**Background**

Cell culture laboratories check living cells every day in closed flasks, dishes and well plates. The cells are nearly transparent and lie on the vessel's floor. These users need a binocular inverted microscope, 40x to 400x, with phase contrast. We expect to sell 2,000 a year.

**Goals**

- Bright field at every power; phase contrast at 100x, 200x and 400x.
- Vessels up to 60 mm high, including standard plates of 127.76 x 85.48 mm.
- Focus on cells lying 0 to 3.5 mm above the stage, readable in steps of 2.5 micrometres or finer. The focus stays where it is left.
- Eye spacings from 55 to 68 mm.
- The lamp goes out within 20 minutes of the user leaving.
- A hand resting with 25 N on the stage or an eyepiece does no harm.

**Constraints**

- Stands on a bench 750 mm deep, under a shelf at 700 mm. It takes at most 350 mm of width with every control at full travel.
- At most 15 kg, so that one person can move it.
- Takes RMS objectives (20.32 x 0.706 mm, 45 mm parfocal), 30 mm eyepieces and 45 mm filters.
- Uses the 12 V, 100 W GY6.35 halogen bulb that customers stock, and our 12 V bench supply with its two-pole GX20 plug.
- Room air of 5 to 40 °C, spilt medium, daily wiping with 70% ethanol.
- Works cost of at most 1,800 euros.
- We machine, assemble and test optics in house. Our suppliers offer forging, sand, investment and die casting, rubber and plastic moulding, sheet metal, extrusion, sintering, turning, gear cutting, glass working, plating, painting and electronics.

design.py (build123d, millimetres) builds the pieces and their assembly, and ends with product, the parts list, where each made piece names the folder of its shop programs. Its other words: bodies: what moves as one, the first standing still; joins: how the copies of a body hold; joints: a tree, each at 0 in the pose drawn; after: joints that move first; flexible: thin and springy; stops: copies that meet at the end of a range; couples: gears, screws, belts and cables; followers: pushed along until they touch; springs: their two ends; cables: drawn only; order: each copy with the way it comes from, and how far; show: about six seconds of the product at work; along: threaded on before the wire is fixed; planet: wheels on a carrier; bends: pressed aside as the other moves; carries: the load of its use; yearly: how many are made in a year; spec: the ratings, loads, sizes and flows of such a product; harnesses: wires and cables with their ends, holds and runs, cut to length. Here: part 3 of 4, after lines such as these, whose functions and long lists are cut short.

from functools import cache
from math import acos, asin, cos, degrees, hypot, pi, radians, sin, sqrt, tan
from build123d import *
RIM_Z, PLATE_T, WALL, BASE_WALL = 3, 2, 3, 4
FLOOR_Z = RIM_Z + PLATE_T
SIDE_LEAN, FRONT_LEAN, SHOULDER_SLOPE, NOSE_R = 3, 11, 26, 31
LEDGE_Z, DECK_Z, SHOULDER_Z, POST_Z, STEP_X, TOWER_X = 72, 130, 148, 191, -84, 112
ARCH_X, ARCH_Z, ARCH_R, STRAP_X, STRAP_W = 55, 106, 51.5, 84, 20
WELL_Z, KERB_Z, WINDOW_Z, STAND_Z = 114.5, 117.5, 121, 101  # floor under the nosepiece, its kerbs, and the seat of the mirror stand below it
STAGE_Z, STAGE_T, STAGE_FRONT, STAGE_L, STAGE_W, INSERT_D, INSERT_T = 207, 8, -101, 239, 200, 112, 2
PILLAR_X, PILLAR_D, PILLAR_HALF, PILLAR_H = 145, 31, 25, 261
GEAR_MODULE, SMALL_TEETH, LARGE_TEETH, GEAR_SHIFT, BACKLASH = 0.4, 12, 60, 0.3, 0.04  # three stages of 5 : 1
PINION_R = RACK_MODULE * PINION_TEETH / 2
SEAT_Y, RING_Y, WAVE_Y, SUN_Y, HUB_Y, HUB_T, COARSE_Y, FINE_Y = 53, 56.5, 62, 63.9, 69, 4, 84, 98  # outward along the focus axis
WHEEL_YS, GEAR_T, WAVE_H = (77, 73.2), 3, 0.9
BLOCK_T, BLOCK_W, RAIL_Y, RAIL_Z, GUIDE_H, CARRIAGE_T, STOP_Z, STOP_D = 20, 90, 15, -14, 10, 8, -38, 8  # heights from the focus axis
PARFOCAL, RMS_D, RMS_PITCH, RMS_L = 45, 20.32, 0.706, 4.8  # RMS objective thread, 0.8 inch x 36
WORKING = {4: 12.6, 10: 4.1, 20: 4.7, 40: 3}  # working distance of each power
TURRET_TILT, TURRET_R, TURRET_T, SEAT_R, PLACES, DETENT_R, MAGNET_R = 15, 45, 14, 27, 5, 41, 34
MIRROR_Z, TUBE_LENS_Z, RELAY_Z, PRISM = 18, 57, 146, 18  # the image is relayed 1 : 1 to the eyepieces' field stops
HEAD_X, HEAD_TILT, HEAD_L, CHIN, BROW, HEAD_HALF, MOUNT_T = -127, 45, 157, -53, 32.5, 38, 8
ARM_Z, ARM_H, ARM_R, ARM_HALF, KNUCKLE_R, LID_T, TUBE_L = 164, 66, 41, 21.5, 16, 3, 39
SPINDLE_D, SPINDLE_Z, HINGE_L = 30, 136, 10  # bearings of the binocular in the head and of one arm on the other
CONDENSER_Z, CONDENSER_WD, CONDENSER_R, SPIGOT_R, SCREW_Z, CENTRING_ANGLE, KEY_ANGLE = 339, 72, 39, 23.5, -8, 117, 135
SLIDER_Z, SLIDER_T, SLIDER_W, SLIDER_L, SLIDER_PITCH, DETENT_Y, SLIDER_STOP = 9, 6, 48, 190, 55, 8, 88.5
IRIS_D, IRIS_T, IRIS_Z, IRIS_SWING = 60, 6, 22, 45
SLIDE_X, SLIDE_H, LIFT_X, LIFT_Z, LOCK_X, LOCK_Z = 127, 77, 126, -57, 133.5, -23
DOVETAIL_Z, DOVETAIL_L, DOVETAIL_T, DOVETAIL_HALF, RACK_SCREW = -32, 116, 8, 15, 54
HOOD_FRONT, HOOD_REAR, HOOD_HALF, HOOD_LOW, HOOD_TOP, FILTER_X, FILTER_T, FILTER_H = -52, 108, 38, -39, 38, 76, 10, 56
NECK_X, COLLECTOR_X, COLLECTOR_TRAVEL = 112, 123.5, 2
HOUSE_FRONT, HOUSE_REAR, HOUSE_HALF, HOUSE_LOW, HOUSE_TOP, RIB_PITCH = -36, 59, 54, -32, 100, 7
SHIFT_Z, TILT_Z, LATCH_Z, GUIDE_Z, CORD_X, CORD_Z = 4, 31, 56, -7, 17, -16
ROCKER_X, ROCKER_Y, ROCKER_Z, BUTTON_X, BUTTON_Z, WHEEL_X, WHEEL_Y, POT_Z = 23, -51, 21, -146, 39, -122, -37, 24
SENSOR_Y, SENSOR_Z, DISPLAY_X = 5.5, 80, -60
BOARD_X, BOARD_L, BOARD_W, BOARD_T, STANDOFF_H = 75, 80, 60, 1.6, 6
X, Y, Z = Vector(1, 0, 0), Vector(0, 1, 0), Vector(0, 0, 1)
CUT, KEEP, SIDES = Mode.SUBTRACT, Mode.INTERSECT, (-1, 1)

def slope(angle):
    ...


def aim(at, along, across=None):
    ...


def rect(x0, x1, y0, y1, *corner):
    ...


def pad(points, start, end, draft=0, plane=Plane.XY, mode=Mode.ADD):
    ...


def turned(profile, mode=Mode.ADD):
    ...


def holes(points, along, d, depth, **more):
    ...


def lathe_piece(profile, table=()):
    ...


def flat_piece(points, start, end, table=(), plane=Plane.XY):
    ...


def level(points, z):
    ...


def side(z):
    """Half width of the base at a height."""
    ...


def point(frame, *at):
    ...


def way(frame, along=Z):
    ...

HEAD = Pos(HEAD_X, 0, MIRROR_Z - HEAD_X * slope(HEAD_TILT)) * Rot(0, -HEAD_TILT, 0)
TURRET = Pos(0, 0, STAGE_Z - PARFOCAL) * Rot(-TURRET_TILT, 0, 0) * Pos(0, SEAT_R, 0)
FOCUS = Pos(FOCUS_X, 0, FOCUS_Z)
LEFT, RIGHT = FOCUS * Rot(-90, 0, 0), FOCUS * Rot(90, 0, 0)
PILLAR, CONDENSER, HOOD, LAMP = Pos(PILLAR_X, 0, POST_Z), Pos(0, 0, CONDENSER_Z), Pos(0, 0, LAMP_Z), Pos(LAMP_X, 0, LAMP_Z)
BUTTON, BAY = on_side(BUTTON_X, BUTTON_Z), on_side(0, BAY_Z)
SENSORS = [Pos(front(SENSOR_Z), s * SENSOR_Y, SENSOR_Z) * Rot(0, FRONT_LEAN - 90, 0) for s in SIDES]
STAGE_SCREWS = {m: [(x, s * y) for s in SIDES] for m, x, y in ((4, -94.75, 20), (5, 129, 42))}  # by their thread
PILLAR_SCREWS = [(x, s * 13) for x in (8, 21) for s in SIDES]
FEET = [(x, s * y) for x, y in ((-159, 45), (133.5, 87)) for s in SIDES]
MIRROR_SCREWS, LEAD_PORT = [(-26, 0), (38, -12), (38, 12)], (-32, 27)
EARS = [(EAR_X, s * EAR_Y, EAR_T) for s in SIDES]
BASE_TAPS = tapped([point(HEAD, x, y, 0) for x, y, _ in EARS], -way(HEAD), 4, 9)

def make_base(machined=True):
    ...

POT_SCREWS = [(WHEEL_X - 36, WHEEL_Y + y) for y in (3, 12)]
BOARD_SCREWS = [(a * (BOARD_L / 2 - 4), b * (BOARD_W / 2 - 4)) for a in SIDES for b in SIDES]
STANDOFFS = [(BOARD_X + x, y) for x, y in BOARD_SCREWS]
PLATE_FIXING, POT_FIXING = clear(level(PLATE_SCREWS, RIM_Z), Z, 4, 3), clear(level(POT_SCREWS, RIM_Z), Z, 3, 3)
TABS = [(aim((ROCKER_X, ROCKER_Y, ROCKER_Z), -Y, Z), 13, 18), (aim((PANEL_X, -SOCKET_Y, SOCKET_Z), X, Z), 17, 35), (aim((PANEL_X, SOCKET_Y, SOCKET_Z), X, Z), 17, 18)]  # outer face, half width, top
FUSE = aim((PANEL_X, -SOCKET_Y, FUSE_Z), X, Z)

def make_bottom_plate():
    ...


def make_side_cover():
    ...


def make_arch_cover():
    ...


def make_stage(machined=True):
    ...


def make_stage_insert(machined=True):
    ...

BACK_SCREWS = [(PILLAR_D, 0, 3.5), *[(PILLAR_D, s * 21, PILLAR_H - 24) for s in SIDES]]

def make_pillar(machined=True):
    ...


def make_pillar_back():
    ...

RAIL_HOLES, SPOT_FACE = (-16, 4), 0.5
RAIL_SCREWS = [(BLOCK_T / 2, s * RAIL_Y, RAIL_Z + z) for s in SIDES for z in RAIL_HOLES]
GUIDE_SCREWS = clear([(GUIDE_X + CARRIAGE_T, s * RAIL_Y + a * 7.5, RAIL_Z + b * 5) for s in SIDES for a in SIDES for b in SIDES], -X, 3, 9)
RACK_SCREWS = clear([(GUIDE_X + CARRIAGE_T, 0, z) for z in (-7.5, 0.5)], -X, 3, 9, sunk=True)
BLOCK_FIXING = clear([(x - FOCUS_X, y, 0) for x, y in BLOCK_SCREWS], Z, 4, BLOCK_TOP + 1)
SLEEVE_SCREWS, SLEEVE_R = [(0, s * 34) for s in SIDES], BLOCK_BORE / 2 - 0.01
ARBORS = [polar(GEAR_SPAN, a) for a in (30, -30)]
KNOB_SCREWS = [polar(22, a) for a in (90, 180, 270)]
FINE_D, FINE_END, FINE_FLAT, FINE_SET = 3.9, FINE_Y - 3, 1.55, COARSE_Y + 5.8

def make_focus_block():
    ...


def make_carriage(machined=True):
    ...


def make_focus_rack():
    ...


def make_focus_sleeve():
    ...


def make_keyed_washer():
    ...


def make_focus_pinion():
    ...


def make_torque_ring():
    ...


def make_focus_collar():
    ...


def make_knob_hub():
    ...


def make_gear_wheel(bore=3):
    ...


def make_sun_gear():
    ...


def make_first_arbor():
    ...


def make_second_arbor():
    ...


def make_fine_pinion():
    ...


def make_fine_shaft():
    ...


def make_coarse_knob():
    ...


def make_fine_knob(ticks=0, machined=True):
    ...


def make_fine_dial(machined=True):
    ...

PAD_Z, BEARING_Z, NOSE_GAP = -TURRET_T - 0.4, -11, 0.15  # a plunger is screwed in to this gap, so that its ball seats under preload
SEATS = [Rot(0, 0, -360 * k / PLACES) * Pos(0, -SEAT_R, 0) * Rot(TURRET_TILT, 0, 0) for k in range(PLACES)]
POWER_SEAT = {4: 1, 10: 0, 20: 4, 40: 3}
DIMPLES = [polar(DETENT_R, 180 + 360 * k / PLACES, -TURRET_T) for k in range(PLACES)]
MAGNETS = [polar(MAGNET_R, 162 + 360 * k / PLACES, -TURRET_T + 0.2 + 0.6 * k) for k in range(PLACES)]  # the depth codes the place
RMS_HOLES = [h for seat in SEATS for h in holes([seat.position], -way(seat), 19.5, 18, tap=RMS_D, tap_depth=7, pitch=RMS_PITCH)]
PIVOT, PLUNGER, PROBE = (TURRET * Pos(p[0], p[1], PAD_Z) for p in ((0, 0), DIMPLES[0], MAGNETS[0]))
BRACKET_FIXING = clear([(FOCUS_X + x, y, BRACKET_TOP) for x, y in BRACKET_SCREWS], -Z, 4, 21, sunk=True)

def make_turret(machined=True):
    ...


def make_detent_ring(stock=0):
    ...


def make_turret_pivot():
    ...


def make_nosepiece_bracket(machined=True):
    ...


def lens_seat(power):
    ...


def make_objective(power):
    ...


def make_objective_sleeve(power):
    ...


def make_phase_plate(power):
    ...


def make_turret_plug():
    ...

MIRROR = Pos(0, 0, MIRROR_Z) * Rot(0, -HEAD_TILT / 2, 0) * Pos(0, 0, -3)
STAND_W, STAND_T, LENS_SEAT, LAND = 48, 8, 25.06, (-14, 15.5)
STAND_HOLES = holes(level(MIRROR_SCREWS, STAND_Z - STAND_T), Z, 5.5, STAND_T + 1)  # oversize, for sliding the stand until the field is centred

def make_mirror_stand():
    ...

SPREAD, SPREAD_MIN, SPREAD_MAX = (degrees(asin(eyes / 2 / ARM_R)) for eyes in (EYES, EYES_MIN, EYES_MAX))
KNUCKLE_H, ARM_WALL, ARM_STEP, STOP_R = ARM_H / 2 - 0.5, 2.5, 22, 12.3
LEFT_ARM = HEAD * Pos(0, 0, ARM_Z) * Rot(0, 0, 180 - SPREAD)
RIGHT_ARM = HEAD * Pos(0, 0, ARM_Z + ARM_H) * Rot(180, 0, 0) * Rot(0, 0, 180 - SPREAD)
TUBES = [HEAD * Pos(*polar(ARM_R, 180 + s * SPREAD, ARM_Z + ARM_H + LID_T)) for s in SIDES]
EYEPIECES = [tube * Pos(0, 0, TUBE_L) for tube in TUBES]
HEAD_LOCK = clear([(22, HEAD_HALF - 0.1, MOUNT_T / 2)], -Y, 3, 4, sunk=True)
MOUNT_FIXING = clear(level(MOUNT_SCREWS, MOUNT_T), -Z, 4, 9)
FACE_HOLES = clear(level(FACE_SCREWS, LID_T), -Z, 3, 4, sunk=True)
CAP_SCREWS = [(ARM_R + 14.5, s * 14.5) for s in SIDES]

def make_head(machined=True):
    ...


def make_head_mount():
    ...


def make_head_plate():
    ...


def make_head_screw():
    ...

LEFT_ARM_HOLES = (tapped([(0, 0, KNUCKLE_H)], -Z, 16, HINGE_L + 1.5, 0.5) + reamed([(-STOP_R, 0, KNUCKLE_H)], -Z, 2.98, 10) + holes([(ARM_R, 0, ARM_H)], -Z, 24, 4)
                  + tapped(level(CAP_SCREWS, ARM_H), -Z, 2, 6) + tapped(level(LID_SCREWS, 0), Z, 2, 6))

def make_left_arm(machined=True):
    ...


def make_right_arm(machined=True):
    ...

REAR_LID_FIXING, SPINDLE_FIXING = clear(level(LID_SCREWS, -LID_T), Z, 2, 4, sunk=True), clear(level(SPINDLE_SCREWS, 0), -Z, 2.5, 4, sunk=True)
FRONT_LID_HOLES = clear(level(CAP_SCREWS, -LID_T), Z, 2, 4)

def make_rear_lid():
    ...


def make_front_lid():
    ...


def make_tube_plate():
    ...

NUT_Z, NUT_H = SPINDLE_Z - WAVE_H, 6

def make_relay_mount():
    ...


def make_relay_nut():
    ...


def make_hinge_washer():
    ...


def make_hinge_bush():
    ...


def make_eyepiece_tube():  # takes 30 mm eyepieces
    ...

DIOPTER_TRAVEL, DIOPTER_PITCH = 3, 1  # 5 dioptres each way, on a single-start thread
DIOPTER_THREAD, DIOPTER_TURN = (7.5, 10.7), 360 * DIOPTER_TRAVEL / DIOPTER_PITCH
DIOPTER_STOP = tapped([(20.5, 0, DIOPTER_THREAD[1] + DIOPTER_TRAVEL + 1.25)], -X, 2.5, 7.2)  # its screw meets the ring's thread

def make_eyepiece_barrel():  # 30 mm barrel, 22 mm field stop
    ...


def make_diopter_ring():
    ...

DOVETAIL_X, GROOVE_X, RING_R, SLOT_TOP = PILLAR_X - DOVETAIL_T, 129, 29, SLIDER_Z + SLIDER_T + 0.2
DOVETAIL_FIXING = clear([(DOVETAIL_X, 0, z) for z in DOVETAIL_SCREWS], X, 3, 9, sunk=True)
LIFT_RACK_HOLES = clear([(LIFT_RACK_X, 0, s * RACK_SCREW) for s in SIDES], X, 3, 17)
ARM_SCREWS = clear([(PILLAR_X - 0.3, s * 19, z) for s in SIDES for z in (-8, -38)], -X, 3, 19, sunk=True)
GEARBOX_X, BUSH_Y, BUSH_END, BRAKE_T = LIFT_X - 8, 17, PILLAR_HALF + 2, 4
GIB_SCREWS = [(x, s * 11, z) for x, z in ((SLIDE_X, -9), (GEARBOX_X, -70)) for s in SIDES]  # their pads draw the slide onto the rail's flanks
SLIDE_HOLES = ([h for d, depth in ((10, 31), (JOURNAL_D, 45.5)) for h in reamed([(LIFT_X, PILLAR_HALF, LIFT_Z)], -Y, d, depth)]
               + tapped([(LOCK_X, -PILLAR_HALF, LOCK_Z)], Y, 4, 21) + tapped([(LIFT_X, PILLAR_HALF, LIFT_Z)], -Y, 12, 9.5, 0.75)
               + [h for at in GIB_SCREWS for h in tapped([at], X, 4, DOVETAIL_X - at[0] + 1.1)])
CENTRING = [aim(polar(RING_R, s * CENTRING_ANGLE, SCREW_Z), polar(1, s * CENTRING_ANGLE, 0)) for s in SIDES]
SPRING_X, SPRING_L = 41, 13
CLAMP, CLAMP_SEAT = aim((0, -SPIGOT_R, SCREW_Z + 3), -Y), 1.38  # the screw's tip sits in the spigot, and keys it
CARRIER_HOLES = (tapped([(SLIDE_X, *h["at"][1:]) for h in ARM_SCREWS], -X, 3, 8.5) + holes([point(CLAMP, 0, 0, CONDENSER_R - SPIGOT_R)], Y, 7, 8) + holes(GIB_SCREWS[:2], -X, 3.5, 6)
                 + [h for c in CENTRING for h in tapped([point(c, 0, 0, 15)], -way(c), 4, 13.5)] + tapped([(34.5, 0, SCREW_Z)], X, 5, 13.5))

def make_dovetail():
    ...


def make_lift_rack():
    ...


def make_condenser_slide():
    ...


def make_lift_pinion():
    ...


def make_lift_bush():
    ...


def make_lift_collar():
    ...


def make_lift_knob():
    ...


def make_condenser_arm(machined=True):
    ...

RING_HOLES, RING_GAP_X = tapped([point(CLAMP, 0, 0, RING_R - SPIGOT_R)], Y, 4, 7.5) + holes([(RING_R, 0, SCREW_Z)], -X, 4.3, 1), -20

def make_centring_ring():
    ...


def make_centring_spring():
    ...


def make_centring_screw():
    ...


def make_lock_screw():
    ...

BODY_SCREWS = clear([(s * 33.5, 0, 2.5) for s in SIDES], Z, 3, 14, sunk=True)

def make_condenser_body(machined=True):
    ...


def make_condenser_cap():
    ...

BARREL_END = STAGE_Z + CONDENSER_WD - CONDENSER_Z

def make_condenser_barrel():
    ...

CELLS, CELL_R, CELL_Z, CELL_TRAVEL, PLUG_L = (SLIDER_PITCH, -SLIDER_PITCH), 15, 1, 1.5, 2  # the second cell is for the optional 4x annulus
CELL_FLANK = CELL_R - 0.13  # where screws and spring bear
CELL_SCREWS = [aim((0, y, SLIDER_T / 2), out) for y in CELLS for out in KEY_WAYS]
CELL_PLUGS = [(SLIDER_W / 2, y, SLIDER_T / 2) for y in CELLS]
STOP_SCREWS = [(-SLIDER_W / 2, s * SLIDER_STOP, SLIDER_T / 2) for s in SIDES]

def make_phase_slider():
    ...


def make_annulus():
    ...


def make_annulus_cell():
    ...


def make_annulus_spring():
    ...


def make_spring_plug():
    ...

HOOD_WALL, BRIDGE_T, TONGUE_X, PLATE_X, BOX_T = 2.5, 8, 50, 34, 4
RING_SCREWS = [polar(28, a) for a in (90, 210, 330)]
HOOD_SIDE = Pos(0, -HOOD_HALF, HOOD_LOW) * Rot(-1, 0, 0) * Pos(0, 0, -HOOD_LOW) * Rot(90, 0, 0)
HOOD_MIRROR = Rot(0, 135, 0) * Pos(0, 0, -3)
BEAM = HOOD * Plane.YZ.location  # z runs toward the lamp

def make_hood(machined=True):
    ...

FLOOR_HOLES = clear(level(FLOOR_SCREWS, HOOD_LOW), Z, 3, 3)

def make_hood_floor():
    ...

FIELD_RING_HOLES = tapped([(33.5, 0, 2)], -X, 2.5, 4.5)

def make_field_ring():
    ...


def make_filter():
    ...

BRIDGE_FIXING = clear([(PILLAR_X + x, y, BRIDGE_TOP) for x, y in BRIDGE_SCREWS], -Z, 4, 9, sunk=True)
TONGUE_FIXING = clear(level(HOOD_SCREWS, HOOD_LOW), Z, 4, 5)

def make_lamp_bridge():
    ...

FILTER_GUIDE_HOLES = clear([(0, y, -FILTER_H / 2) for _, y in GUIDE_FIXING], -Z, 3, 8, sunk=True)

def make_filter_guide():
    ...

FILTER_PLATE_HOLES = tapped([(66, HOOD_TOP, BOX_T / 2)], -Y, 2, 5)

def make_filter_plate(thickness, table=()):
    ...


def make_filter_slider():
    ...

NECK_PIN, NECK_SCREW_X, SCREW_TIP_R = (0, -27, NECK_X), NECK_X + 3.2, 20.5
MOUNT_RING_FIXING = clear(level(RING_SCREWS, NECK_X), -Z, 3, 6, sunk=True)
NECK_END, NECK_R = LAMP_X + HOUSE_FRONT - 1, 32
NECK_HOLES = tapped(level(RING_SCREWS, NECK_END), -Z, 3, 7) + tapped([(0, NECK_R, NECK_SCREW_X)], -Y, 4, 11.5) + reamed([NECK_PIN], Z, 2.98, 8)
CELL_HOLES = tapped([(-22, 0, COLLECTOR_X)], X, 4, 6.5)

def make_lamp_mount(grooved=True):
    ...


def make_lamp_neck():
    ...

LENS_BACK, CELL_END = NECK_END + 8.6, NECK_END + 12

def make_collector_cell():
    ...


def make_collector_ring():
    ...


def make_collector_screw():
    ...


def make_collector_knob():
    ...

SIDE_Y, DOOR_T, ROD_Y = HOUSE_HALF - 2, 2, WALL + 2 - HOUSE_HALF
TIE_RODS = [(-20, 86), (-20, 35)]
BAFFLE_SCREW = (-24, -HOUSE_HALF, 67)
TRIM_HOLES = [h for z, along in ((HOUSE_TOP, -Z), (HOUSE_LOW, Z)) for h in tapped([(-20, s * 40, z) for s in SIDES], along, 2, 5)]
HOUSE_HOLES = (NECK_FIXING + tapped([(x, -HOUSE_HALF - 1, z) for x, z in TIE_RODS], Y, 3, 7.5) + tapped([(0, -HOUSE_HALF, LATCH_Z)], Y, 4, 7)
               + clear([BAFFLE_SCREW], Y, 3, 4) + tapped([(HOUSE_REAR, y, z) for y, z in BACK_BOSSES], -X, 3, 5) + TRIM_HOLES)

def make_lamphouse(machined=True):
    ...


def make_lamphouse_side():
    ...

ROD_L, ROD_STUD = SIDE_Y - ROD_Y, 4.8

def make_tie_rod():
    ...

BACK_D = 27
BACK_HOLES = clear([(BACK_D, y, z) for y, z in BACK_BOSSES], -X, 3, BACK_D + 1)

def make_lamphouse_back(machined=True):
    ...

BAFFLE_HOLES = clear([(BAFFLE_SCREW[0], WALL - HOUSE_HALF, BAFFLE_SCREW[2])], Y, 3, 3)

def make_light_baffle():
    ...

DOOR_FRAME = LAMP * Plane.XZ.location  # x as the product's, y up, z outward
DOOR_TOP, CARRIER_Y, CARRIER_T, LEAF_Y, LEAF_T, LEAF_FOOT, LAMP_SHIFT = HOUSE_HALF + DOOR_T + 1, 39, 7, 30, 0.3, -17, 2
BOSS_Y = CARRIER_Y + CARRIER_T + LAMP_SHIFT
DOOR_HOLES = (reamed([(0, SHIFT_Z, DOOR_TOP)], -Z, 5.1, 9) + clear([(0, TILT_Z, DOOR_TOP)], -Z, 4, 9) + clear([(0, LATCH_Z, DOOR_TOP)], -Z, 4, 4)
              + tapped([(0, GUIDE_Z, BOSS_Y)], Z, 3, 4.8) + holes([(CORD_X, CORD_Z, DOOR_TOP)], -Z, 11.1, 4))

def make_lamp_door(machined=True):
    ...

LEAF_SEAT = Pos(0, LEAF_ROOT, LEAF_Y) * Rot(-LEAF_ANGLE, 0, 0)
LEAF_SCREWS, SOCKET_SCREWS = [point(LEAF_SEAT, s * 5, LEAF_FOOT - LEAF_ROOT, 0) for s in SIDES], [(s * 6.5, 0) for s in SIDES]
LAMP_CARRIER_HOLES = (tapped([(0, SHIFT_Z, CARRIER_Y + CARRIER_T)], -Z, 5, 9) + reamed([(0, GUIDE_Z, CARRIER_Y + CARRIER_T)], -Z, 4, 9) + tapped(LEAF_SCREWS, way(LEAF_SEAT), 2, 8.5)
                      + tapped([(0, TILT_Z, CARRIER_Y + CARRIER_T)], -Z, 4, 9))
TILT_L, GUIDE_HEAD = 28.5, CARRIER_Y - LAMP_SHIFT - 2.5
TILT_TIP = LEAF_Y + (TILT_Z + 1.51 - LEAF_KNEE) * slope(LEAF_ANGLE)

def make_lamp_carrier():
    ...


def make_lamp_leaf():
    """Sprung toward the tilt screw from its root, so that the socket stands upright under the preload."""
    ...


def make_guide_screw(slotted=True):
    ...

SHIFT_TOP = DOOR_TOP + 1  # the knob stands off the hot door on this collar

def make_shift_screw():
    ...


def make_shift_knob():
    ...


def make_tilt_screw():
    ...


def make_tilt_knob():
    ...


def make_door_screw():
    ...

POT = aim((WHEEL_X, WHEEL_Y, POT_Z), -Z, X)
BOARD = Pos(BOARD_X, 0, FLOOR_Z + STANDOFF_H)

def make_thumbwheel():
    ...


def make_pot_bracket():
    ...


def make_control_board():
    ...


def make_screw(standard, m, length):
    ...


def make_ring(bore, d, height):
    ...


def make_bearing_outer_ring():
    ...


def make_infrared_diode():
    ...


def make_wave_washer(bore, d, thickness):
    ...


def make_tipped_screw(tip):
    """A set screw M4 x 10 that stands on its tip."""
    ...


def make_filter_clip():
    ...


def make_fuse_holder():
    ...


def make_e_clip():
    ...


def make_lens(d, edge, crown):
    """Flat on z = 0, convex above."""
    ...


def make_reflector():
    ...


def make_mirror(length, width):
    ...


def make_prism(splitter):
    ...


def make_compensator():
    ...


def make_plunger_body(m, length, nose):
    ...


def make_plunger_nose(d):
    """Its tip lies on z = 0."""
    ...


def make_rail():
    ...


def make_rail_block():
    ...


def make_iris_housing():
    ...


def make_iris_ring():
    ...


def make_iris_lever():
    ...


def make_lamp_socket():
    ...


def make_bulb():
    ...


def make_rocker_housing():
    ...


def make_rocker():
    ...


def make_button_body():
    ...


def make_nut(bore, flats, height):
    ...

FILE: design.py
def make_pot_body():
    with BuildPart() as body:
        turned([(0, -8.5), (8.25, -8.5), (8.25, 0), (3.5, 0), (3.5, 7), (3.05, 7), (3.05, 0), (0, 0)])
        pad(rect(7.2, 8.1, -1, 1), 0, 1.5)
        with Locations((0, -11.5, -4)), GridLocations(5, 0, 3, 1):
            Box(2, 12, 0.5)
    return body.part


def make_socket():
    with BuildPart() as socket:
        turned([(0, -8.5), (10, -8.5), (10, -2.5), (12, -2.5), (12, 0), (10, 0), (10, 13), (8.5, 13), (8.5, 0), (0, 0)])
        with Locations((0, 5.5, -11), (0, -5.5, -11)):
            Cylinder(1.25, 5)
    return socket.part


def make_plug():
    return lathe_piece([(0, 1), (8.35, 1), (8.35, 13), (10, 13), (10, 4.5), (11.75, 4.5), (11.75, 16), (10.5, 16), (10.5, 34), (7, 46), (0, 46)])


TIE_MOUNT = Pos(0, side(85) - BASE_WALL, 85) * Rot(90 + SIDE_LEAN, 0, 0)


def make_tie_mount():
    with BuildPart() as mount:
        pad(rect(-6, 6, -6, 6, 1), 0, 1)
        pad(rect(-3, 3, -1.5, 1.5), 1, 3.6)
        pad(rect(-1.6, 1.6, -2, 2), 1, 2.6, mode=CUT)
    return mount.part


def make_cord_bush():
    return lathe_piece([(3, -7), (5.2, -7), (6, -WALL - 1), (6, -WALL), (5.5, -WALL), (5.5, 0), (6.8, 0), (6.8, 4, -1), (3, 4)])


# ---------------------------------------------------------------- Assembly

SCREWS = {"Plate screw": ("ISO7380", 4, 8), "Stage screw": ("ISO4762", 4, 12), "Rear stage screw": ("ISO4762", 5, 12), "Pillar screw": ("ISO4762", 5, 12), "Mount screw": ("ISO4762", 4, 16),
          "Rail screw": ("ISO4762", 3, 8), "Carriage screw": ("ISO4762", 3, 10), "Rack screw": ("ISO10642", 3, 16), "End screw": ("ISO4762", 3, 20),
          "Stop screw": ("ISO4762", 3, 5), "Bracket screw": ("ISO10642", 4, 30), "Knob screw": ("ISO10642", 3, 16), "Face screw": ("ISO10642", 3, 6),
          "Dovetail screw": ("ISO10642", 3, 16), "Arm screw": ("ISO10642", 3, 25), "Body screw": ("ISO10642", 3, 16), "Bridge screw": ("ISO10642", 4, 12),
          "Head screw": ("ISO10642", 3, 10), "Channel screw": ("ISO10642", 3, 10), "Flange screw": ("ISO10642", 3, 8), "Rear lid screw": ("ISO10642", 2, 8), "Hood screw": ("ISO7380", 4, 10),
          "Turret screw": ("ISO7045", 6, 25), "Lid screw": ("ISO7045", 2, 8), "Leaf screw": ("ISO7045", 2, 5), "Chassis screw": ("ISO7045", 3, 8),
          "Cover screw": ("ISO7045", 3, 6), "Lamphouse screw": ("ISO7045", 3, 8), "Back screw": ("ISO7045", 3, 30), "Set screw": ("ISO4026", 3, 6),
          "Annulus screw": ("ISO4026", 3, 8), "Spring screw": ("ISO4026", 5, 5), "Sleeve screw": ("ISO4026", 5, 8), "Field ring screw": ("ISO4026", 2.5, 6),
          "Diopter screw": ("ISO4026", 2.5, 6), "Block screw": ("ISO4762", 4, 20), "Stand screw": ("ISO4762", 4, 16), "Spindle screw": ("ISO10642", 2.5, 8), "Trim screw": ("ISO7045", 2, 4)}


def screws(name, frame, table):
    """A screw in each hole of a table."""
    screw = make_screw(*SCREWS[name])
    return [frame * aim(hole["at"], -Vector(hole["along"])) * screw for hole in table]


def spots(points, along):
    return holes(points, along, 0, 0)


TURRET_CLICK = TURRET * Pos(DIMPLES[0]) * Pos(0, 0, -NOSE_GAP)
SLIDER_CLICK = CONDENSER * aim((SLIDER_W / 2 + NOSE_GAP, DETENT_Y, SLIDER_Z + SLIDER_T / 2), -X)
PUSHER = CONDENSER * aim((SPRING_X, 0, SCREW_Z), -X)
LIFT = CONDENSER * Pos(LIFT_X, 0, LIFT_Z) * Rot(-90, 0, 0)
LIFT_PHASE = degrees((LIFT_Z - DOVETAIL_Z) / PINION_R)
LOCK = CONDENSER * aim((LOCK_X, -5, LOCK_Z), -Y)
IRISES = [CONDENSER * Pos(0, 0, IRIS_Z) * Rot(0, 0, 180), HOOD * Pos(0, 0, HOOD_LOW - IRIS_T)]
SLIDER, RAIL = CONDENSER * Pos(0, 0, SLIDER_Z), CONDENSER * Pos(0, 0, DOVETAIL_Z)
CELL_SPRINGS = [SLIDER * aim(at, -X) * Pos(0, 0, PLUG_L) for at in CELL_PLUGS]
COLLECTOR_KNOB, SHIFT_KNOB, TILT_KNOB = BEAM * aim((2 - NECK_R, 0, COLLECTOR_X), -X), DOOR_FRAME * Pos(0, SHIFT_Z, SHIFT_TOP), DOOR_FRAME * Pos(0, TILT_Z, TILT_TIP + TILT_L)
SOCKETS = [face * Pos(0, 0, -PLATE_T) for face, *_ in TABS[1:]]
ROCKER, DISPLAY, CORD = TABS[0][0], HEAD * Pos(DISPLAY_X, 0, 0), DOOR_FRAME * Pos(CORD_X, CORD_Z, DOOR_TOP)
OBJECTIVES = {power: TURRET * SEATS[k] for power, k in POWER_SEAT.items()}
GROUPS = {power: place * Pos(0, 0, lens_seat(power) - 16.25) for power, place in OBJECTIVES.items()}

if __name__ == "__main__":
    hub, coarse_knob, wheel, rail, rail_block = make_knob_hub(), make_coarse_knob(), make_gear_wheel(), make_rail(), make_rail_block()
    sleeve, lens_group, tube = make_objective_sleeve(10), make_lens(14.95, 16, 1), make_eyepiece_tube()
    assembly = Compound(children=[
        Pos() * make_base(),  # Base-1
        Pos() * make_bottom_plate(),  # Bottom plate-1
        *[Pos(x, y, RIM_Z) * lathe_piece([(0, -3), (6, -3), (7, 0), (0, 0)]) for x, y in FEET],  # Foot
        *screws("Plate screw", Pos(), PLATE_FIXING),  # Plate screw
        BAY * make_side_cover(),  # Side cover-1
        Pos(STRAP_X, 0, ARCH_Z) * make_arch_cover(),  # Arch cover-1
        Pos(0, 0, STAGE_Z) * make_stage(),  # Stage-1
        Pos(0, 0, STAGE_Z - INSERT_T) * Rot(0, 0, 17) * make_stage_insert(),  # Stage insert-1
        *screws("Stage screw", Pos(), spots(level(STAGE_SCREWS[4], POST_Z - 1.5 * BASE_WALL), Z)),  # Stage screw
        *screws("Rear stage screw", Pos(), spots(level(STAGE_SCREWS[5], POST_Z - 1.5 * BASE_WALL), Z)),  # Rear stage screw
        PILLAR * make_pillar(),  # Pillar-1
        *screws("Pillar screw", PILLAR, spots(level(PILLAR_SCREWS, -1.5 * BASE_WALL), Z)),  # Pillar screw
        PILLAR * Pos(PILLAR_D, 0, 0) * make_pillar_back(),  # Pillar back-1
        *screws("Cover screw", PILLAR * Pos(1, 0, 0), spots(BACK_SCREWS, -X)),  # Cover screw

        FOCUS * make_focus_block(),  # Focus block-1
        *screws("Block screw", FOCUS, BLOCK_FIXING),  # Block screw
        *screws("Sleeve screw", FOCUS, spots(level(SLEEVE_SCREWS, -SLEEVE_R - 8), Z)),  # Sleeve screw
        FOCUS * aim((-8, 0, STOP_Z), X) * make_ring(0, STOP_D, 35),  # Stop pin-1
        *[FOCUS * Pos(BLOCK_T / 2, s * RAIL_Y, RAIL_Z) * rail for s in SIDES],  # Guide rail
        *[FOCUS * Pos(BLOCK_T / 2, s * RAIL_Y, RAIL_Z) * rail_block for s in SIDES],  # Guide block
        *screws("Rail screw", FOCUS * Pos(3, 0, 0), spots(RAIL_SCREWS, -X)),  # Rail screw
        FOCUS * make_carriage(),  # Carriage-1
        *screws("Carriage screw", FOCUS * Pos(-SPOT_FACE, 0, 0), GUIDE_SCREWS),  # Carriage screw
        FOCUS * make_focus_rack(),  # Focus rack-1
        *screws("Rack screw", FOCUS, RACK_SCREWS),  # Rack screw
        LEFT * make_focus_sleeve(),  # Focus sleeve-1
        LEFT * make_focus_pinion(),  # Focus pinion-1
        LEFT * make_torque_ring(),  # Torque ring-1
        RIGHT * make_focus_collar(),  # Focus collar-1
        LEFT * Pos(0, 0, WAVE_Y) * make_wave_washer(17.2, 24, 0.4),  # Wave washer-1
        LEFT * Pos(0, 0, SUN_Y - 1) * make_keyed_washer(),  # Keyed washer-1
        LEFT * Pos(0, 0, SUN_Y) * Rot(0, 0, 180 / LARGE_TEETH) * make_sun_gear(),  # Sun gear-1
        *[end * Pos(0, 0, HUB_Y) * hub for end in (LEFT, RIGHT)],  # Knob hub
        LEFT * Pos(*ARBORS[0]) * make_first_arbor(),  # First arbor-1
        LEFT * Pos(*ARBORS[1]) * make_second_arbor(),  # Second arbor-1
        *[LEFT * Pos(*at, z) * Rot(0, 0, 180 / LARGE_TEETH) * wheel for at, z in zip(ARBORS, WHEEL_YS)],  # Gear wheel
        LEFT * make_fine_pinion(),  # Fine pinion-1
        LEFT * Rot(0, 0, 20) * make_fine_shaft(),  # Fine shaft-1
        *[end * coarse_knob for end in (LEFT, RIGHT)],  # Coarse knob
        *[screw for end in (LEFT, RIGHT) for screw in screws("Knob screw", end, spots(level(KNOB_SCREWS, COARSE_Y), -Z))],  # Knob screw
        *[end * Pos(0, 0, COARSE_Y) * make_wave_washer(7, 11, 0.1) for end in (LEFT, RIGHT)],  # Fine wave washer
        LEFT * Rot(0, 0, 180) * make_fine_dial(),  # Fine dial-1
        RIGHT * Rot(0, 0, 160) * make_fine_knob(),  # Fine knob-1
        *[screw for end in (LEFT * Rot(0, 0, 180), RIGHT * Rot(0, 0, 160)) for screw in screws("Set screw", end * Pos(6, 0, 0), spots([(FINE_FLAT, 0, FINE_SET)], -X))],  # Set screw

        Pos() * make_nosepiece_bracket(),  # Nosepiece bracket-1
        *screws("Bracket screw", Pos(), BRACKET_FIXING),  # Bracket screw
        TURRET * make_turret(),  # Turret-1
        TURRET * Pos(0, 0, -TURRET_T) * make_detent_ring(),  # Detent ring-1
        TURRET * make_turret_pivot(),  # Turret pivot-1
        *[TURRET * Pos(0, 0, BEARING_Z + z) * make_ring(10, 12.98, 5) for z in (0, 5)],  # Bearing inner ring
        *[TURRET * Pos(0, 0, BEARING_Z + z) * make_bearing_outer_ring() for z in (0, 5)],  # Bearing outer ring
        *screws("Turret screw", TURRET, spots([(0, 0, BEARING_Z + 10)], -Z)),  # Turret screw
        PIVOT * Pos(0, 0, -WALL - 5.2) * make_nut(6, 10, 5.2),  # Turret nut-1
        TURRET_CLICK * make_plunger_body(4, 9, 2.5),  # Turret detent-1
        TURRET_CLICK * Pos(0, 0, 0.53) * make_plunger_nose(2.5),  # Turret ball-1
        *[TURRET * Pos(at) * make_ring(0, 3, 2) for at in MAGNETS],  # Magnet
        PROBE * Pos(0, 0, -14) * make_ring(0, 5, 14),  # Hall probe-1
        TIE_MOUNT * make_tie_mount(),  # Tie mount-1
        OBJECTIVES[4] * make_objective(4),  # Objective 4x-1
        OBJECTIVES[10] * make_objective(10),  # Objective 10x-1

        OBJECTIVES[20] * make_objective(20),  # Objective 20x-1
        OBJECTIVES[40] * make_objective(40),  # Objective 40x-1
        OBJECTIVES[4] * make_objective_sleeve(4),  # Short sleeve-1
        *[OBJECTIVES[power] * sleeve for power in (10, 20, 40)],  # Long sleeve
        GROUPS[4] * lens_group,  # Lens group 4x-1
        GROUPS[10] * lens_group,  # Lens group 10x-1
        GROUPS[20] * lens_group,  # Lens group 20x-1
        GROUPS[40] * lens_group,  # Lens group 40x-1
        GROUPS[10] * Pos(0, 0, -1) * make_phase_plate(10),  # Phase plate 10x-1
        GROUPS[20] * Pos(0, 0, -1) * make_phase_plate(20),  # Phase plate 20x-1
        GROUPS[40] * Pos(0, 0, -1) * make_phase_plate(40),  # Phase plate 40x-1
        TURRET * SEATS[2] * make_turret_plug(),  # Turret plug-1
        Pos() * make_mirror_stand(),  # Mirror stand-1
        *[Pos(x, y, STAND_Z - STAND_T - 0.8) * make_ring(4.3, 9, 0.8) for x, y in MIRROR_SCREWS],  # Stand washer
        *screws("Stand screw", Pos(0, 0, -0.8), STAND_HOLES),  # Stand screw
        Pos(0, 0, WINDOW_Z) * make_ring(0, 30, 2),  # Dust window-1
        MIRROR * make_mirror(28, 26),  # Base mirror-1
        Pos(0, 0, TUBE_LENS_Z) * make_lens(25, 5, 0.7),  # Tube lens-1

        HEAD * make_head_mount(),  # Head mount-1
        *screws("Mount screw", HEAD, MOUNT_FIXING),  # Mount screw
        HEAD * make_lens(30, 2, 1.5),  # Relay field lens-1
        HEAD * make_head(),  # Head-1
        *[HEAD * Pos(ear) * make_head_screw() for ear in EARS],  # Head thumbscrew
        *screws("Head screw", HEAD, HEAD_LOCK),  # Head screw
        HEAD * Pos(0, 0, HEAD_L) * make_head_plate(),  # Head plate-1
        *screws("Face screw", HEAD * Pos(0, 0, HEAD_L), FACE_HOLES),  # Face screw
        HEAD * Rot(0, 0, -SPREAD) * make_relay_mount(),  # Relay mount-1
        *screws("Spindle screw", LEFT_ARM, SPINDLE_FIXING),  # Spindle screw
        HEAD * Pos(0, 0, NUT_Z - NUT_H) * make_relay_nut(),  # Relay nut-1
        HEAD * aim((0, 0, RELAY_Z), -Z) * make_lens(25, 7, 1.7),  # Relay lens-1
        HEAD * Pos(0, 0, NUT_Z) * make_wave_washer(30.3, 36.5, 0.6),  # Relay wave washer-1
        LEFT_ARM * Pos(0, 0, KNUCKLE_H + 1 + HINGE_L) * make_wave_washer(17.2, 21.5, 0.6),  # Hinge wave washer-1
        HEAD * Pos(0, 0, HEAD_L) * make_ring(30.1, 36, 1),  # Thrust washer-1
        LEFT_ARM * Pos(0, 0, KNUCKLE_H) * make_hinge_washer(),  # Hinge washer-1
        LEFT_ARM * make_left_arm(),  # Left arm-1
        LEFT_ARM * make_rear_lid(),  # Rear lid-1
        *screws("Rear lid screw", LEFT_ARM, REAR_LID_FIXING),  # Rear lid screw
        LEFT_ARM * make_prism(True),  # Splitter prism-1
        LEFT_ARM * Pos(ARM_R, 0, PRISM) * make_compensator(),  # Compensator-1
        LEFT_ARM * Pos(-STOP_R, 0, KNUCKLE_H - 7.5) * make_ring(0, 3, 10),  # Spacing pin-1
        LEFT_ARM * Pos(0, 0, KNUCKLE_H) * make_hinge_bush(),  # Hinge bush-1
        LEFT_ARM * Pos(0, 0, ARM_H + LID_T) * make_tube_plate(),  # Tube plate-1
        *screws("Lid screw", LEFT_ARM, spots(level(CAP_SCREWS, ARM_H + LID_T), -Z)),  # Lid screw
        RIGHT_ARM * make_right_arm(),  # Right arm-1
        RIGHT_ARM * make_front_lid(),  # Front lid-1
        *screws("Lid screw", RIGHT_ARM, FRONT_LID_HOLES),  # Lid screw
        RIGHT_ARM * make_prism(False),  # Rhomboid prism-1
        *[place * tube for place in TUBES],  # Eyepiece tube
        *[place * make_eyepiece_barrel() for place in EYEPIECES],  # Eyepiece barrel
        *[place * make_diopter_ring() for place in EYEPIECES],  # Diopter ring
        *[screw for place in EYEPIECES for screw in screws("Diopter screw", place * Pos(-0.3, 0, 0), DIOPTER_STOP)],  # Diopter screw
        *[place * Pos(0, 0, -5) * make_lens(25, 2, 1.5) for place in EYEPIECES],  # Eyepiece field lens
        *[place * aim((0, 0, 30), -Z) * make_lens(25, 9, 4) for place in EYEPIECES],  # Eye lens

        RAIL * make_dovetail(),  # Dovetail-1
        *screws("Dovetail screw", RAIL, DOVETAIL_FIXING),  # Dovetail screw
        RAIL * make_lift_rack(),  # Lift rack-1
        *screws("End screw", RAIL, LIFT_RACK_HOLES),  # End screw
        CONDENSER * make_condenser_slide(),  # Condenser slide-1
        *[CONDENSER * aim((DOVETAIL_X, y, z), -X) * make_tipped_screw([(1.4, 0), (1.4, 1), (2, 1)]) for _, y, z in GIB_SCREWS],  # Gib screw
        LIFT * Rot(0, 0, LIFT_PHASE) * make_lift_pinion(),  # Lift pinion-1
        LIFT * Pos(0, 0, BUSH_END) * make_wave_washer(6.8, 13, 0.3),  # Lift wave washer-1
        LIFT * Pos(0, 0, BUSH_END + WAVE_H) * make_lift_collar(),  # Lift collar-1
        LIFT * Pos(0, 0, BUSH_END + WAVE_H) * make_lift_knob(),  # Lift knob-1
        LIFT * make_lift_bush(),  # Lift bush-1
        LOCK * Pos(0, 0, 22) * make_lock_screw(),  # Lock screw-1
        CONDENSER * make_condenser_arm(),  # Condenser arm-1
        *screws("Arm screw", CONDENSER, ARM_SCREWS),  # Arm screw
        CONDENSER * make_centring_ring(),  # Centring ring-1
        *[CONDENSER * place * Pos(0, 0, 32) * make_centring_screw() for place in (*CENTRING, CLAMP * Pos(0, 0, -CLAMP_SEAT))],  # Condenser screw
        PUSHER * make_centring_spring(),  # Centring spring-1
        *screws("Spring screw", PUSHER, spots([(0, 0, -5)], Z)),  # Spring screw
        CONDENSER * make_condenser_body(),  # Condenser body-1
        CONDENSER * make_condenser_cap(),  # Condenser cap-1
        *screws("Body screw", CONDENSER, BODY_SCREWS),  # Body screw
        CONDENSER * make_condenser_barrel(),  # Condenser barrel-1
        CONDENSER * Pos(0, 0, BARREL_END + 0.5) * make_lens(50, 2, 11.5),  # Condenser lens-1
        *[place * make_iris_housing() for place in IRISES],  # Iris housing
        *[place * make_iris_ring() for place in IRISES],  # Iris ring
        IRISES[0] * aim((39.8, 0, 2), X) * make_iris_lever(),  # Iris lever-1
        SLIDER * make_phase_slider(),  # Phase slider-1
        *screws("Stop screw", SLIDER, spots(STOP_SCREWS, X)),  # Stop screw
        *[SLIDER * Pos(0, y, CELL_Z) * make_annulus_cell() for y in CELLS],  # Annulus cell
        SLIDER * Pos(0, CELLS[0], CELL_Z + 1.5) * make_annulus(),  # Annulus-1
        *[SLIDER * place * Pos(0, 0, CELL_FLANK + 8) * make_screw(*SCREWS["Annulus screw"]) for place in CELL_SCREWS],  # Annulus screw
        SLIDER_CLICK * make_plunger_body(4, 9, 2.5),  # Slider detent-1
        SLIDER_CLICK * Pos(0, 0, 0.59) * make_plunger_nose(2.5),  # Slider ball-1
        *[place * make_annulus_spring() for place in CELL_SPRINGS],  # Annulus spring
        *[SLIDER * aim(at, -X) * make_spring_plug() for at in CELL_PLUGS],  # Spring plug

        HOOD * make_lamp_bridge(),  # Lamp bridge-1
        *screws("Bridge screw", HOOD, BRIDGE_FIXING),  # Bridge screw
        HOOD * make_hood(),  # Hood-1
        *screws("Hood screw", HOOD, TONGUE_FIXING),  # Hood screw
        HOOD * HOOD_MIRROR * make_mirror(60, 44),  # Hood mirror-1
        HOOD * make_hood_floor(),  # Hood floor-1
        *screws("Cover screw", HOOD, FLOOR_HOLES),  # Cover screw
        HOOD * Pos(0, 0, HOOD_LOW + 2) * make_lens(50, 2, 6.5),  # Field lens-1
        IRISES[1] * make_field_ring(),  # Field ring-1
        *screws("Field ring screw", IRISES[1] * Pos(-0.5, 0, 0), FIELD_RING_HOLES),  # Field ring screw
        HOOD * HOOD_SIDE * make_filter_plate(BOX_T, FILTER_PLATE_HOLES),  # Filter plate-1
        *screws("Trim screw", HOOD * HOOD_SIDE, FILTER_PLATE_HOLES),  # Trim screw
        HOOD * HOOD_SIDE * Pos(0, 0, BOX_T) * make_filter_plate(1),  # Filter cover-1
        HOOD * Pos(FILTER_X, 0, 0) * make_filter_guide(),  # Filter guide-1
        *screws("Channel screw", HOOD * Pos(FILTER_X, 0, 0), FILTER_GUIDE_HOLES),  # Channel screw
        BEAM * Pos(0, 0, FILTER_X) * make_filter_slider(),  # Filter slider-1
        BEAM * Pos(0, 0, FILTER_X + 1) * make_filter(),  # Filter-1
        BEAM * Pos(0, 0, FILTER_X + 0.4) * make_filter_clip(),  # Filter clip-1
        BEAM * make_lamp_mount(),  # Lamp mount-1
        *screws("Flange screw", BEAM, MOUNT_RING_FIXING),  # Flange screw
        BEAM * Pos(0, 0, HOOD_REAR - 0.9) * make_ring(0, 40, 3),  # Heat filter-1
        BEAM * make_lamp_neck(),  # Lamp neck-1
        BEAM * aim((0, SCREW_TIP_R, NECK_SCREW_X), Y) * make_tipped_screw([(0.5, 0), (2, 1.5)]),  # Neck screw-1
        BEAM * Pos(NECK_PIN) * Pos(0, 0, -3) * make_ring(0, 3, 10),  # Neck pin-1
        BEAM * make_collector_cell(),  # Collector cell-1
        BEAM * aim((0, 0, LENS_BACK), -Z) * make_lens(40, 1.5, 10),  # Collector lens-1
        BEAM * Pos(0, 0, LENS_BACK) * make_collector_ring(),  # Collector ring-1
        COLLECTOR_KNOB * make_collector_screw(),  # Collector screw-1
        COLLECTOR_KNOB * make_collector_knob(),  # Collector knob-1
        LAMP * make_lamphouse(),  # Lamphouse-1
        *screws("Trim screw", LAMP, TRIM_HOLES),  # Trim screw
        *screws("Lamphouse screw", LAMP, spots([(HOUSE_FRONT + 2.05 + (SIDE_Y - y) * slope(1), y, z) for y, z in RING_SCREWS], -X)),  # Lamphouse screw
        LAMP * make_light_baffle(),  # Light baffle-1
        LAMP * aim(BAFFLE_HOLES[0]["at"], Y) * Pos(0, 0, 1.5) * make_nut(3, 5.5, 2.4),  # Nut-1
        *screws("Lamphouse screw", LAMP, spots([BAFFLE_SCREW], Y) + spots([(x, SIDE_Y + WALL, z) for x, z in TIE_RODS], -Y)),  # Lamphouse screw
        *[LAMP * aim((x, ROD_Y, z), Y) * make_tie_rod() for x, z in TIE_RODS],  # Tie rod
        DOOR_FRAME * Pos(0, 0, -SIDE_Y) * make_lamphouse_side(),  # Lamphouse side-1
        LAMP * Pos(HOUSE_REAR, 0, 0) * make_lamphouse_back(),  # Lamphouse back-1
        *screws("Back screw", LAMP * Pos(HOUSE_REAR, 0, 0), BACK_HOLES),  # Back screw
        LAMP * aim((HOUSE_REAR + BACK_D - 2, 0, 0), -X) * make_reflector(),  # Reflector-1
        DOOR_FRAME * make_lamp_door(),  # Lamp door-1
        DOOR_FRAME * Pos(0, LATCH_Z, DOOR_TOP) * make_door_screw(),  # Door screw-1
        SHIFT_KNOB * make_shift_screw(),  # Shift screw-1
        SHIFT_KNOB * make_shift_knob(),  # Shift knob-1
        DOOR_FRAME * Pos(0, SHIFT_Z, BOSS_Y + 1.05) * make_e_clip(),  # E-clip-1
        TILT_KNOB * make_tilt_screw(),  # Tilt screw-1
        TILT_KNOB * make_tilt_knob(),  # Tilt knob-1
        DOOR_FRAME * Pos(0, GUIDE_Z) * make_guide_screw(),  # Guide screw-1
        DOOR_FRAME * make_lamp_carrier(),  # Lamp carrier-1
        DOOR_FRAME * make_lamp_leaf(),  # Lamp leaf-1
        *screws("Leaf screw", DOOR_FRAME, spots([at - way(LEAF_SEAT) * LEAF_T for at in LEAF_SCREWS], way(LEAF_SEAT)) + spots(level(SOCKET_SCREWS, LEAF_Y), -Z)),  # Leaf screw
        DOOR_FRAME * make_lamp_socket(),  # Lamp holder-1
        DOOR_FRAME * make_bulb(),  # Bulb-1
        CORD * make_cord_bush(),  # Cord bush-1

        BOARD * make_control_board(),  # Control board-1
        *[Pos(x, y, RIM_Z) * make_ring(3, 4.2, PLATE_T + STANDOFF_H) for x, y in STANDOFFS],  # Standoff
        *screws("Chassis screw", BOARD, spots(level(BOARD_SCREWS, BOARD_T), -Z)),  # Chassis screw
        Pos(WHEEL_X, WHEEL_Y) * make_pot_bracket(),  # Dimmer bracket-1
        *screws("Chassis screw", Pos(), POT_FIXING),  # Chassis screw
        *[Pos(x, y, FLOOR_Z + PLATE_T) * make_nut(3, 5.5, 2.4) for x, y in POT_SCREWS],  # Nut
        POT * make_pot_body(),  # Potentiometer-1
        POT * make_ring(0, 6, 15),  # Potentiometer shaft-1
        POT * Pos(0, 0, PLATE_T) * make_nut(7, 10, 2.5),  # Potentiometer nut-1
        POT * Pos(0, 0, 7.5) * make_thumbwheel(),  # Thumbwheel-1
        ROCKER * make_rocker_housing(),  # Switch housing-1
        ROCKER * make_rocker(),  # Switch rocker-1
        BUTTON * make_button_body(),  # Button body-1
        BUTTON * Pos(0, 0, -1.5) * make_ring(0, 12, 3.8),  # Button-1
        BUTTON * Pos(0, 0, -BASE_WALL - 3) * make_nut(16, 18, 3),  # Button nut-1
        SENSORS[0] * Pos(0, 0, -WALL) * make_infrared_diode(),  # Infrared emitter-1
        SENSORS[1] * Pos(0, 0, -WALL) * make_infrared_diode(),  # Infrared sensor-1
        HEAD * flat_piece(rect(DISPLAY_X - 3.95, DISPLAY_X + 3.95, -20.95, 20.95, 3.5), -7, 0.3),  # Level display-1
        SOCKETS[0] * make_socket(),  # Supply socket-1
        SOCKETS[1] * make_socket(),  # Lamp outlet-1
        *[place * Pos(0, 0, PLATE_T) * make_nut(20, 23, 2) for place in SOCKETS],  # Socket nut
        SOCKETS[1] * make_plug(),  # Lamp plug-1
        FUSE * make_fuse_holder(),  # Fuse holder-1
        FUSE * Pos(0, 0, -PLATE_T - 3) * make_nut(12, 15, 3),  # Fuse holder nut-1
    ])


def many(name, *span):
    """Copies 1 to n, or first to last."""
    return [f"{name}-{k}" for k in range(span[0] if span[1:] else 1, span[-1] + 1)]


def thread(d, pitch, start, end, male=True):
    start, end = (p if isinstance(p, tuple) else (0, 0, p) for p in (start, end))
    return {"male": male, "d": d, "pitch": pitch, "from": start, "to": end}


def taps(table, *sizes, depth=None):
    """The threads of a hole table that take made or unlisted screws."""
    return [thread(h["tap"], h["pitch"], h["at"], tuple(Vector(h["at"]) + Vector(h["along"]) * (depth or h["tap_depth"])), False) for h in table if h.get("tap") in sizes]


def made(material, finish, *names, **threaded):
    pieces = {name: {} for name in names} | {name.replace("_", " "): {"threads": threads} for name, threads in threaded.items()}
    return {name: dict(folder=name.lower().replace(" ", "_"), material=material, finish=finish, **more) for name, more in pieces.items()}


def bought(name, material, finish, grams, *threads, **more):
    return dict(bought=name, material=material, finish=finish, grams=grams, **({"threads": threads} if threads else {}), **more)


def optic(name, grams, finish="clear"):
    return bought(name, "glass", finish, grams)


def joint(name, kind, on, frame, axis=Z, span=None, **more):
    """A joint that moves the body of the same name, at a frame's origin."""
    return dict(name=name, type=kind, on=on, moves=name, at=frame.position, axis=way(frame, axis), **({"range": span} if span else {}), **more)


def stop(name, at, *between):
    return {"joint": name, "at": at, "between": between}


def put(copies, side=None, travel=40):
    return {"put": [copies] if isinstance(copies, str) else copies, **({"from": side, "travel": travel} if side is not None else {})}


def group(name, *steps):
    return {"group": name, "steps": steps}


def end(copy, by, frame, at, out, row=X, **more):
    return dict(on=copy, by=by, at=point(frame, *at), out=way(frame, out), row=way(frame, row), **more)


def socket(reference, **more):
    return dict(board="Control board-1", ref=reference, **more)


def glued(copy, at, along):
    return dict(by="glue", on=copy, at=at, along=along)


def wires(start, first, finish, size, amps, *cores):
    """Cores of (net, colour) from the pin first on at one end, and from pin 1 on at the other."""
    return [[net, f"{start}.{first + k}", f"{finish}.{1 + k}", f"{size} {colour}", amps] for k, (net, colour) in enumerate(cores)]


def act(name, moved, grip, at, curve, *by):
    return {"act": name, "joint": moved, "from": curve[0][0], "to": curve[-1][0], "grip": grip, "at": at, "hold": "Base-1", "by": by, "curve": curve, "source": "worked"}


def objective(power):
    out = way(OBJECTIVES[power])
    return [group(f"{power}x", put(f"Objective {power}x-1"), put(f"Lens group {power}x-1", -out, 50), put(SLEEVES[power], out, 50),
                  *[put(plate, -out) for plate in PHASE_PLATES[power]]), put(f"@{power}x", out, 55)]


def lamp_knob(name):
    return [group(f"{name} knob", put(f"{name} screw-1"), put(f"{name} knob-1", -Y)), put(f"@{name} knob", -Y)]


WHITE, BLACK, GREY, ANODISED = "#f4f3ef paint", "#303033 paint", "#47484e paint", "#343437 anodised"
RMS = [thread(RMS_D, RMS_PITCH, -RMS_L, -2 * RMS_PITCH)]
GUIDE, IRIS = "profile rail and carriage miniature 9, standard, 40 long, 1.86 kN", "iris diaphragm 60 x 6, 12 leaves, aperture 2 to 36, with friction"
DETENT = "ball plunger M4 x 9, ball 2.5, 4 to 9 N"
FUSE_HOLDER = "panel fuse holder 5 x 20 with M12 nut and solder tabs, 16 A, with time-lag fuse T10A to IEC 60127"
POTENTIOMETER = "rotary potentiometer 16 mm with solder lugs and M7 nut, 10k linear, splined shaft"
SWITCH, PUSH_BUTTON = "green lit rocker switch 21 x 15 with solder tabs, 1-pole, 10 A, 12 V", "stainless push button 16 mm with nut and solder tabs, momentary, 3 A"
LEAD = radians(PINION_R)  # mm a degree
FINE_LEAD = LEAD * (SMALL_TEETH / LARGE_TEETH) ** 3
SLIDER_TRAVEL = round(SLIDER_STOP - 2.75 - sqrt(CONDENSER_R ** 2 - (SLIDER_W / 2 + 0.1) ** 2), 2)
SPACING = [2 * (SPREAD_MIN - SPREAD), 2 * (SPREAD_MAX - SPREAD)]
UP_HEAD, UP_TURRET = way(HEAD), way(TURRET)
SLEEVES = dict(zip(WORKING, ["Short sleeve-1", *many("Long sleeve", 3)]))
PHASE_PLATES = {power: [f"Phase plate {power}x-1"] * (power > 4) for power in WORKING}
LAMP_AMPS, PLUS, GROUND, LAMP_CORES = 8.3, ("+5V", "red"), ("GND", "black"), [("+12V", "brown"), ("LAMP", "blue")]

product = {
    "name": "Inverted phase contrast microscope, 40x to 400x",
    "yearly": 2000,
    "pieces": {
        **made("aluminium A380", WHITE, "Pillar", "Head", "Hood", Base=taps(BASE_TAPS, 4, depth=5)),
        **made("aluminium A380", GREY, "Right arm", Left_arm=taps(LEFT_ARM_HOLES, 16)),
        **made("aluminium A380", BLACK, "Stage", "Lamphouse side", "Lamphouse back", "Nosepiece bracket", Condenser_arm=taps(CARRIER_HOLES, 4), Lamphouse=taps(HOUSE_HOLES, 3, 4, depth=5), Lamp_door=taps(DOOR_HOLES, 3)),
        **made("aluminium 6061-T6", ANODISED, "Stage insert", "Carriage", "Knob hub", "Mirror stand", "Short sleeve", "Long sleeve", "Condenser cap", "Annulus cell",
               "Head mount", "Lamp bridge", "Field ring", "Filter plate", "Filter guide", "Focus block", "Focus collar",
               Lamp_neck=taps(NECK_HOLES, 4), Torque_ring=[thread(16, 0.75, RING_Y, WAVE_Y - 1.5, False)],
               Eyepiece_barrel=[thread(30, DIOPTER_PITCH, 4.4, 20 - DIOPTER_TRAVEL, False)], Diopter_ring=[thread(30, DIOPTER_PITCH, *DIOPTER_THREAD)],
               Condenser_slide=taps(SLIDE_HOLES, 4, 12), Condenser_body=[thread(40, 0.75, -13, -7, False)], Condenser_barrel=[thread(40, 0.75, -7.5, -11.5)],
               Collector_cell=[*taps(CELL_HOLES, 4), thread(41, 0.5, LENS_BACK - 0.1, CELL_END, False)], Collector_ring=[thread(41, 0.5, 0, 3)],
               Lamp_carrier=taps(LAMP_CARRIER_HOLES, 4, 5), Turret_plug=RMS),
        **made("aluminium 6061-T6", "#47484e anodised", "Front lid", "Tube plate", "Eyepiece tube", "Rear lid"),
        **made("aluminium 6061-T6", "aluminium", "Phase slider", "Head plate", Turret=taps(RMS_HOLES, RMS_D)),
        **made("aluminium 5052-H32", WHITE, "Pillar back", "Hood floor", "Filter cover"),
        **made("steel DC01", "zinc steel", "Bottom plate", "Dimmer bracket"),
        **made("steel DC01", BLACK, "Light baffle"),
        **made("alloy steel 42CrMo4", "blackened steel", "Focus pinion", "Focus rack", "Lift pinion"),  # from quenched and tempered stock
        **made("steel C45", "chrome", Condenser_screw=[thread(4, 0.7, -32, -10)]),
        **made("stainless steel 304", "stainless steel", "Keyed washer"),
        **made("stainless steel 440C", "ground steel", "Detent ring"),
        **made("acetal (POM)", "black plastic", "Hinge washer"),
        **made("stainless steel 303", "stainless steel", "First arbor", "Second arbor", "Fine pinion", "Fine shaft", "Turret pivot", "Spring plug",
               Guide_screw=[thread(3, 0.5, BOSS_Y + 4, BOSS_Y + 1)], Collector_screw=[thread(4, 0.7, -12.3, -7.5)],
               Shift_screw=[thread(5, 0.8, CARRIER_Y - 1 - SHIFT_TOP, BOSS_Y - SHIFT_TOP)], Tilt_screw=[thread(4, 0.7, -TILT_L, -11.4)]),
        **made("brass C360", "brass", "Sun gear", "Gear wheel", "Dovetail", "Lift collar", Hinge_bush=[thread(16, 0.5, 1 - HINGE_L, -1)], Lift_bush=[thread(12, 0.75, BUSH_Y, PILLAR_HALF - 1.5)], Tie_rod=[thread(3, 0.5, -ROD_STUD, -1)],
               Focus_sleeve=[thread(16, 0.75, SEAT_Y, WAVE_Y - 2)], Relay_nut=[thread(28, 0.75, 0, NUT_H, False)]),
        **made("brass C360", "chrome", "Lamp mount", Centring_ring=taps(RING_HOLES, 4), Head_thumbscrew=[thread(4, 0.7, -9, -1.6)],
               Lock_screw=[thread(4, 0.7, -22, -4)], Relay_mount=[thread(28, 0.75, NUT_Z - NUT_H, NUT_Z - 1.5)], **{f"Objective_{power}x": RMS for power in WORKING}),
        **made("brass C360", "blackened brass", "Lift rack"),
        **made("brass C360", BLACK, Iris_lever=[thread(2.5, 0.45, -14.5, -10.9)], Door_screw=[thread(4, 0.7, -8, -2)]),

        **made("bakelite", "#303033 plastic", "Collector knob", "Shift knob", "Tilt knob"),
